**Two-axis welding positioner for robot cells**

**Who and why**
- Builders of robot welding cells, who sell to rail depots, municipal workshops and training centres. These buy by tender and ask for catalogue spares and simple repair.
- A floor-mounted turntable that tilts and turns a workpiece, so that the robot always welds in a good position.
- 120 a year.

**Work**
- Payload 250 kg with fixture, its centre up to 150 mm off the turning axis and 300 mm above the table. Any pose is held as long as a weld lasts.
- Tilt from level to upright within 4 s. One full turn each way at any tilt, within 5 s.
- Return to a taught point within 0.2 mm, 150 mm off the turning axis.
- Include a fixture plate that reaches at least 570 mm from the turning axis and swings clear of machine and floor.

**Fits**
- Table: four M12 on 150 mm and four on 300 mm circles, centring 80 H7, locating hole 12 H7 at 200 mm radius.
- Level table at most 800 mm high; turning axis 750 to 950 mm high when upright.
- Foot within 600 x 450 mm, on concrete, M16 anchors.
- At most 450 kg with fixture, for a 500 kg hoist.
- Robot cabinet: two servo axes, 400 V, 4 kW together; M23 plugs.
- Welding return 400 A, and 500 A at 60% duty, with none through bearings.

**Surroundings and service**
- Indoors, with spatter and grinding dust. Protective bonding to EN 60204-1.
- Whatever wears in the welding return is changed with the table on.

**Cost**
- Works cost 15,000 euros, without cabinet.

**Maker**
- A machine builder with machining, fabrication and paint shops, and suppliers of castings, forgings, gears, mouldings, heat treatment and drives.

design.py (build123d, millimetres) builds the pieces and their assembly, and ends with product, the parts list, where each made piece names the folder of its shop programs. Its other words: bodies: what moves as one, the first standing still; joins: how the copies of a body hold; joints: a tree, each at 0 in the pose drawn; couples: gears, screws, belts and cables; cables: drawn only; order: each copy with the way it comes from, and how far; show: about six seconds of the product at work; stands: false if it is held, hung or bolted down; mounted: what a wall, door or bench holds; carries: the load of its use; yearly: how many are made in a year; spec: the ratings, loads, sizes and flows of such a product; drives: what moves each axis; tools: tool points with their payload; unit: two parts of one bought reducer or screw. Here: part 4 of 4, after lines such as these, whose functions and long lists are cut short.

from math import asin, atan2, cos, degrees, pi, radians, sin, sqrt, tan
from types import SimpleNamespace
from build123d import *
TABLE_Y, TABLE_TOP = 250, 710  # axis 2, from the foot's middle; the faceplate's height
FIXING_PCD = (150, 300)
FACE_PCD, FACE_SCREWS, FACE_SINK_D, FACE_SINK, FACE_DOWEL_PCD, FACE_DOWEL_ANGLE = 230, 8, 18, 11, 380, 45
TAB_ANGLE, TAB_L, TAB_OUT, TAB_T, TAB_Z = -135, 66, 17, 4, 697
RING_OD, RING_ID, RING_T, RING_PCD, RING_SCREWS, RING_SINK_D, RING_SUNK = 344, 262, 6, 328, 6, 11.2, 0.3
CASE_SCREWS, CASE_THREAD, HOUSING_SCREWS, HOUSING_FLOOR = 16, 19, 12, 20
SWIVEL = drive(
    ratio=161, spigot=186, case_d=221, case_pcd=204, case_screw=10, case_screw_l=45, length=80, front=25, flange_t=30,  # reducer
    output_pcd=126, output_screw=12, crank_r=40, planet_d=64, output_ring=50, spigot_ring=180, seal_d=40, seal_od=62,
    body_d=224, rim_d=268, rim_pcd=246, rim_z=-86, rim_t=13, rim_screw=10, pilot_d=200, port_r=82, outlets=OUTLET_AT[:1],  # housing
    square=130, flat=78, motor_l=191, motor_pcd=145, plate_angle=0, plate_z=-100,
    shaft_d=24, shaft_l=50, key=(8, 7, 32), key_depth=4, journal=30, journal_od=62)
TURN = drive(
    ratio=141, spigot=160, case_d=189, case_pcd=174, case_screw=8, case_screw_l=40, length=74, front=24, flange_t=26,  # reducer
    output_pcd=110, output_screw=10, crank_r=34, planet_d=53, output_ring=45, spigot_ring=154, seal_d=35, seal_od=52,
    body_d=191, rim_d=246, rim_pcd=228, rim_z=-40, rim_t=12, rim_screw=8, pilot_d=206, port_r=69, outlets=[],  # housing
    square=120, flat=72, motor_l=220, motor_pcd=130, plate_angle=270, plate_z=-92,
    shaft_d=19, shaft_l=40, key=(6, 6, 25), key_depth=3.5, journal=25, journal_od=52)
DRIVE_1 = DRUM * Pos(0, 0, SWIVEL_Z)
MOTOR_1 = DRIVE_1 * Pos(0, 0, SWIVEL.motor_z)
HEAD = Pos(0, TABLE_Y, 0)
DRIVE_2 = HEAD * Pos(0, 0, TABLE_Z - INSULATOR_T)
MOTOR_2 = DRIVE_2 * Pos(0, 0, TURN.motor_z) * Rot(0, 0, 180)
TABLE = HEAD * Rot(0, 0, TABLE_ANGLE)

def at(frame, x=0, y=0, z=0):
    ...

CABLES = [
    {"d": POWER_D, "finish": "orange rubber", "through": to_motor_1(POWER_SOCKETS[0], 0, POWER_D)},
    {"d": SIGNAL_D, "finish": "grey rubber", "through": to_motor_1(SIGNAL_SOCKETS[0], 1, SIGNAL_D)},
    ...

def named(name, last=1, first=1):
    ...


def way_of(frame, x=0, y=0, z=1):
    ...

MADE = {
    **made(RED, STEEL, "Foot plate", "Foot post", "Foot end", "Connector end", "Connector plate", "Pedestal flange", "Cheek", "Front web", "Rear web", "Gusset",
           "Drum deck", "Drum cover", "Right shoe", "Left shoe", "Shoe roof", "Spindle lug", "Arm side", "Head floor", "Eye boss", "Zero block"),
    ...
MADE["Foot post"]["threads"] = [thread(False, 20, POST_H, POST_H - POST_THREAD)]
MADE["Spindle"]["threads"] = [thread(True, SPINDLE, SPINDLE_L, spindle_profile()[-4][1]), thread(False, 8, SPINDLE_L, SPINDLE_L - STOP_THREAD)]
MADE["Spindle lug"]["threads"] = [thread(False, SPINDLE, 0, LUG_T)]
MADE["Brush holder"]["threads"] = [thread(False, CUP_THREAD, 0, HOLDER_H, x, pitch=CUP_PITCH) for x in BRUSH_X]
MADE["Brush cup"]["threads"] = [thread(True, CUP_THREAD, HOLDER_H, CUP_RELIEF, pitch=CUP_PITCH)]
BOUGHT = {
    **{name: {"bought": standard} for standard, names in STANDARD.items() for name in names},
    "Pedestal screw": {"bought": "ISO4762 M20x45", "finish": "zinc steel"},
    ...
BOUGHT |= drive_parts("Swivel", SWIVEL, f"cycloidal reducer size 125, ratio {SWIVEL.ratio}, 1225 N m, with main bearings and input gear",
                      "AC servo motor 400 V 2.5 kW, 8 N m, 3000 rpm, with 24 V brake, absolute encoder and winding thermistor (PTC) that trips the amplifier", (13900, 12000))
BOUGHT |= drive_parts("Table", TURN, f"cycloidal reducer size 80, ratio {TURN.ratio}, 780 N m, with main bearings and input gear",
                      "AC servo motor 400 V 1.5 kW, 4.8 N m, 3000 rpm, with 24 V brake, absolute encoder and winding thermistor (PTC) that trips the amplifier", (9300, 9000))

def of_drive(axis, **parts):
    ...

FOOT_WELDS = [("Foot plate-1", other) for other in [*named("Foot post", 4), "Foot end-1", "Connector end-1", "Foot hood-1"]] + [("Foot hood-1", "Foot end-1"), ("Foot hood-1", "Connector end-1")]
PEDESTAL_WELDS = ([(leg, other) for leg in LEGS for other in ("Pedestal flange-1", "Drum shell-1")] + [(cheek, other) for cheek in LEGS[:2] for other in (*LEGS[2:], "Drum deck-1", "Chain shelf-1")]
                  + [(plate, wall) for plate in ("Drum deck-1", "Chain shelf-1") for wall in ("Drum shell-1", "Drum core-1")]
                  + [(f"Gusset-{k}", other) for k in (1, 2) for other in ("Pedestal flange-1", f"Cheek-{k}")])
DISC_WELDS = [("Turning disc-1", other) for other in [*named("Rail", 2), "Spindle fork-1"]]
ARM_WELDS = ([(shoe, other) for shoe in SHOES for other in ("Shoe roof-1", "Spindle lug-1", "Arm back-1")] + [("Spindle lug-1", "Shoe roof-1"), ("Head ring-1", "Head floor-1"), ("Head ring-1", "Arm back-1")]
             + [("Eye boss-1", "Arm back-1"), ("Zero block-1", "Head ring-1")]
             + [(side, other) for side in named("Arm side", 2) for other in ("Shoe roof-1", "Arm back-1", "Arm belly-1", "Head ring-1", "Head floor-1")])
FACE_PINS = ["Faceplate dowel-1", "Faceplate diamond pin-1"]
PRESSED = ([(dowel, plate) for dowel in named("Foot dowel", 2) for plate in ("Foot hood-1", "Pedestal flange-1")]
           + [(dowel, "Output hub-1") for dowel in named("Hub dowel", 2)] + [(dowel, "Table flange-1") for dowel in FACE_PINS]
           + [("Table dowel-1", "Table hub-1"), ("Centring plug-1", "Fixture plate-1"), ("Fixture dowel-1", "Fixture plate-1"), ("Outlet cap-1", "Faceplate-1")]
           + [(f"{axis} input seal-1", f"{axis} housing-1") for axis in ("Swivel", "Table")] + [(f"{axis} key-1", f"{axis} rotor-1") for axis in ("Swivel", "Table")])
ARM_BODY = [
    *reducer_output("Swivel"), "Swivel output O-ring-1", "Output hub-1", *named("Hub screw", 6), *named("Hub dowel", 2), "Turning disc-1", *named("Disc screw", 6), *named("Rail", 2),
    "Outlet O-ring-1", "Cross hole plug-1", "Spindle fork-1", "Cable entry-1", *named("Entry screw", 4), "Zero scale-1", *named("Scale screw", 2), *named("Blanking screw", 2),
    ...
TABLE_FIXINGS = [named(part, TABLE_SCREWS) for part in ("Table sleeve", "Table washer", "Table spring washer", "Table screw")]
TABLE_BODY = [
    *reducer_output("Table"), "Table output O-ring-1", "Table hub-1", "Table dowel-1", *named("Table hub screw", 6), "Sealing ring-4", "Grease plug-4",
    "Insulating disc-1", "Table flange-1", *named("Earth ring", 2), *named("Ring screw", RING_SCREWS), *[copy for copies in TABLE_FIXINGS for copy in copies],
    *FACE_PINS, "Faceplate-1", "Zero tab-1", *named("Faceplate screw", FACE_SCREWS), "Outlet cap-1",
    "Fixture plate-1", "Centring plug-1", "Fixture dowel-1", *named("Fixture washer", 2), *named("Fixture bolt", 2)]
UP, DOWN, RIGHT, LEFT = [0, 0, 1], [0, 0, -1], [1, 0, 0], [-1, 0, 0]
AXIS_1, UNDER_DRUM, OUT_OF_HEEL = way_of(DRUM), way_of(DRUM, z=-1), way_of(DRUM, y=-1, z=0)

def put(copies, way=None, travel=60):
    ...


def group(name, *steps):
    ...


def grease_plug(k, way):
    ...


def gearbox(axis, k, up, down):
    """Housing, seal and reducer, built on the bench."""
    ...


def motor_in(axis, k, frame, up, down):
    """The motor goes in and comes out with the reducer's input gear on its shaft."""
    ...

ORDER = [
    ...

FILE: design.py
    put("@arm", AXIS_1), *[{"put": named(part, last, last - 3), "path": [[lift * v for v in AXIS_1], [60 * v for v in side]]} for part, lift in (("Shoe washer", 17), ("Shoe nut", 15)) for last, side in ((4, RIGHT), (8, LEFT))],
    gearbox("Table", 2, UP, DOWN), put("@Table gearbox", UP, 120), put(named("Table housing screw", HOUSING_SCREWS), UP), *motor_in("Table", 2, MOTOR_2, UP, DOWN),
    *[put(named(part, count), UP) for part, count in (("Holder pad", 2), ("Brush holder", 2), ("Holder bush", 4), ("Holder washer", 4), ("Holder screw", 4), ("Cable lug", 2), ("Terminal washer", 2), ("Terminal bolt", 2))],
    group("table hub", put("Table hub-1"), put("Table dowel-1", DOWN)), put("@table hub", UP), put(named("Table hub screw", 6), UP), *grease_plug(4, UP), put("Insulating disc-1", UP),
    group("flange", put("Table flange-1"), put(named("Earth ring", 2), DOWN), put(named("Ring screw", RING_SCREWS), DOWN), put(FACE_PINS, UP)), put("@flange", UP),
    *[put(copies, UP) for copies in TABLE_FIXINGS],
    group("faceplate", put("Faceplate-1"), put("Zero tab-1", way_of(TABLE * Rot(0, 0, TAB_ANGLE), x=1, z=0))), put("@faceplate", UP), put(named("Faceplate screw", FACE_SCREWS), UP),
    *[step for k in range(1, 5) for step in (
        group(f"brush {k}", put(f"Brush cup-{k}"), put([f"Earth brush-{k}", f"Brush spring-{k}"], UP), put(f"Braid washer-{k}", DOWN), put(f"Braid nut-{k}", DOWN)), put(f"@brush {k}", DOWN))],
    put("Outlet cap-1", UP), group("fixture", put("Fixture plate-1"), put(["Centring plug-1", "Fixture dowel-1"], DOWN)), put("@fixture", UP),
    put(named("Fixture washer", 2), UP), put(named("Fixture bolt", 2), UP), put("Drum plug-1", OUT_OF_HEEL), put("Floor plug-1", DOWN),
]

PAYLOAD, LOAD_OFFSET, LOAD_HEIGHT = 250, 150, 300  # kg with the fixture, and where its centre of mass may lie: off axis 2, and above the faceplate
product = {
    "name": "Two-axis orbital welding positioner, 250 kg",
    "yearly": 120,
    "pieces": MADE | BOUGHT,
    "bodies": {
        "frame": ["Foot plate-1"],
        "arm": ARM_BODY,
        "table": TABLE_BODY,
        "swivel rotor": [*of_drive("Swivel", rotor=1, key=1, input_gear=1), "End screw ring-1", "End screw-1"],
        "table rotor": [*of_drive("Table", rotor=1, key=1, input_gear=1), "End screw ring-2", "End screw-2"],
    },
    # Welds are MAG fillets, with these exceptions: the butt seams of drum shell, drum core and head ring, which are drawn shut round their plates; the two webs, whose
    # square edges leave a groove of 45 degrees against the shell; and the cheeks, whose slots in the shell are grooves that are shut at the root. The arm's sides are welded
    # to roof and belly from inside, before the back goes on. Each weldment is stress-relieved before its seats are machined; that step isn't listed
    # Screws of the drives, disc, spindle and table and the shoe studs go in with thread locker, and grease plugs, brush cups and terminals dry; not listed as joins
    # Each reducer is filled through its inlet until grease shows at its outlet, axis 1 at +74 degrees, and a tenth is drawn off again; the grease isn't listed
    "joins": [[*pair, "weld"] for pair in [*FOOT_WELDS, *PEDESTAL_WELDS, *DISC_WELDS, *ARM_WELDS, ("Zero tab-1", "Faceplate-1")]] + [[*pair, "press"] for pair in PRESSED]
    + [["Head seal-1", "Head ring-1", "glue"], ["Head grommet-1", "Head floor-1", "glue"]],
    "joints": [  # no hard stops: the controller's limits keep the energy chain within its travel, and the cell's guard keeps hands off
        {"name": "swivel", "type": "hinge", "on": "frame", "moves": "arm", "at": list(DRIVE_1.position), "axis": AXIS_1, "range": [-180, 180]},
        {"name": "table", "type": "hinge", "on": "arm", "moves": "table", "at": list(DRIVE_2.position), "axis": UP, "range": [-360, 360]},
        {"name": "swivel rotor", "type": "hinge", "on": "frame", "moves": "swivel rotor", "at": list(MOTOR_1.position), "axis": AXIS_1},
        {"name": "table rotor", "type": "hinge", "on": "arm", "moves": "table rotor", "at": list(MOTOR_2.position), "axis": UP},
    ],
    "couples": [
        {"follows": "swivel rotor", "drive": "swivel", "ratio": SWIVEL.ratio, "between": ["Swivel input gear-1", "Swivel crankshaft-1"], "unit": True},
        {"follows": "table rotor", "drive": "table", "ratio": TURN.ratio, "between": ["Table input gear-1", "Table crankshaft-1"], "unit": True},
    ],
    "drives": [  # the motor's torque through the ratio, at 80% efficiency
        {"joint": "swivel", "by": ["Swivel stator-1", "Swivel rotor-1"], "rated": 1000, "peak": 3000, "speed": 110, "brake": True},
        {"joint": "table", "by": ["Table stator-1", "Table rotor-1"], "rated": 540, "peak": 1500, "speed": 120, "brake": True},
    ],
    "tools": [{"on": "Faceplate-1", "at": list(at(TABLE, LOAD_OFFSET, 0, TABLE_TOP)), "payload_kg": PAYLOAD}],  # the drives work hardest with the load flat on the plate
    "carries": [{"on": ["Faceplate-1"], "newtons": round(9.81 * PAYLOAD)}],
    "cables": CABLES,
    "order": ORDER,
    "show": [
        {"move": {"swivel": 90, "table": 90}, "seconds": 1.5},
        {"move": {"table": -270}, "seconds": 3.2, "steady": True},
        {"move": {"swivel": -90, "table": -90}, "seconds": 2.5},
        {"move": {"swivel": 0, "table": 0}, "seconds": 1.3},
    ],
    "stands": False,
    "mounted": ["Foot plate-1", *named("Floor anchor", 4)],
    "spec": {
        "grams": 371000,
        "volts": 400, "watts": 4000,
        "loads": [{"on": "Faceplate-1", "newtons": round(9.81 * PAYLOAD), "way": way, "at": list(at(TABLE, LOAD_OFFSET, 0, TABLE_TOP + LOAD_HEIGHT))}
                  for way in (DOWN, way_of(HEAD, y=-1, z=0))],  # the bearings with a tall load: its weight on the level table, and on the upright one
        "mates": [["Faceplate-1", f"PCD {pcd}"] for pcd in FIXING_PCD],
    },
}
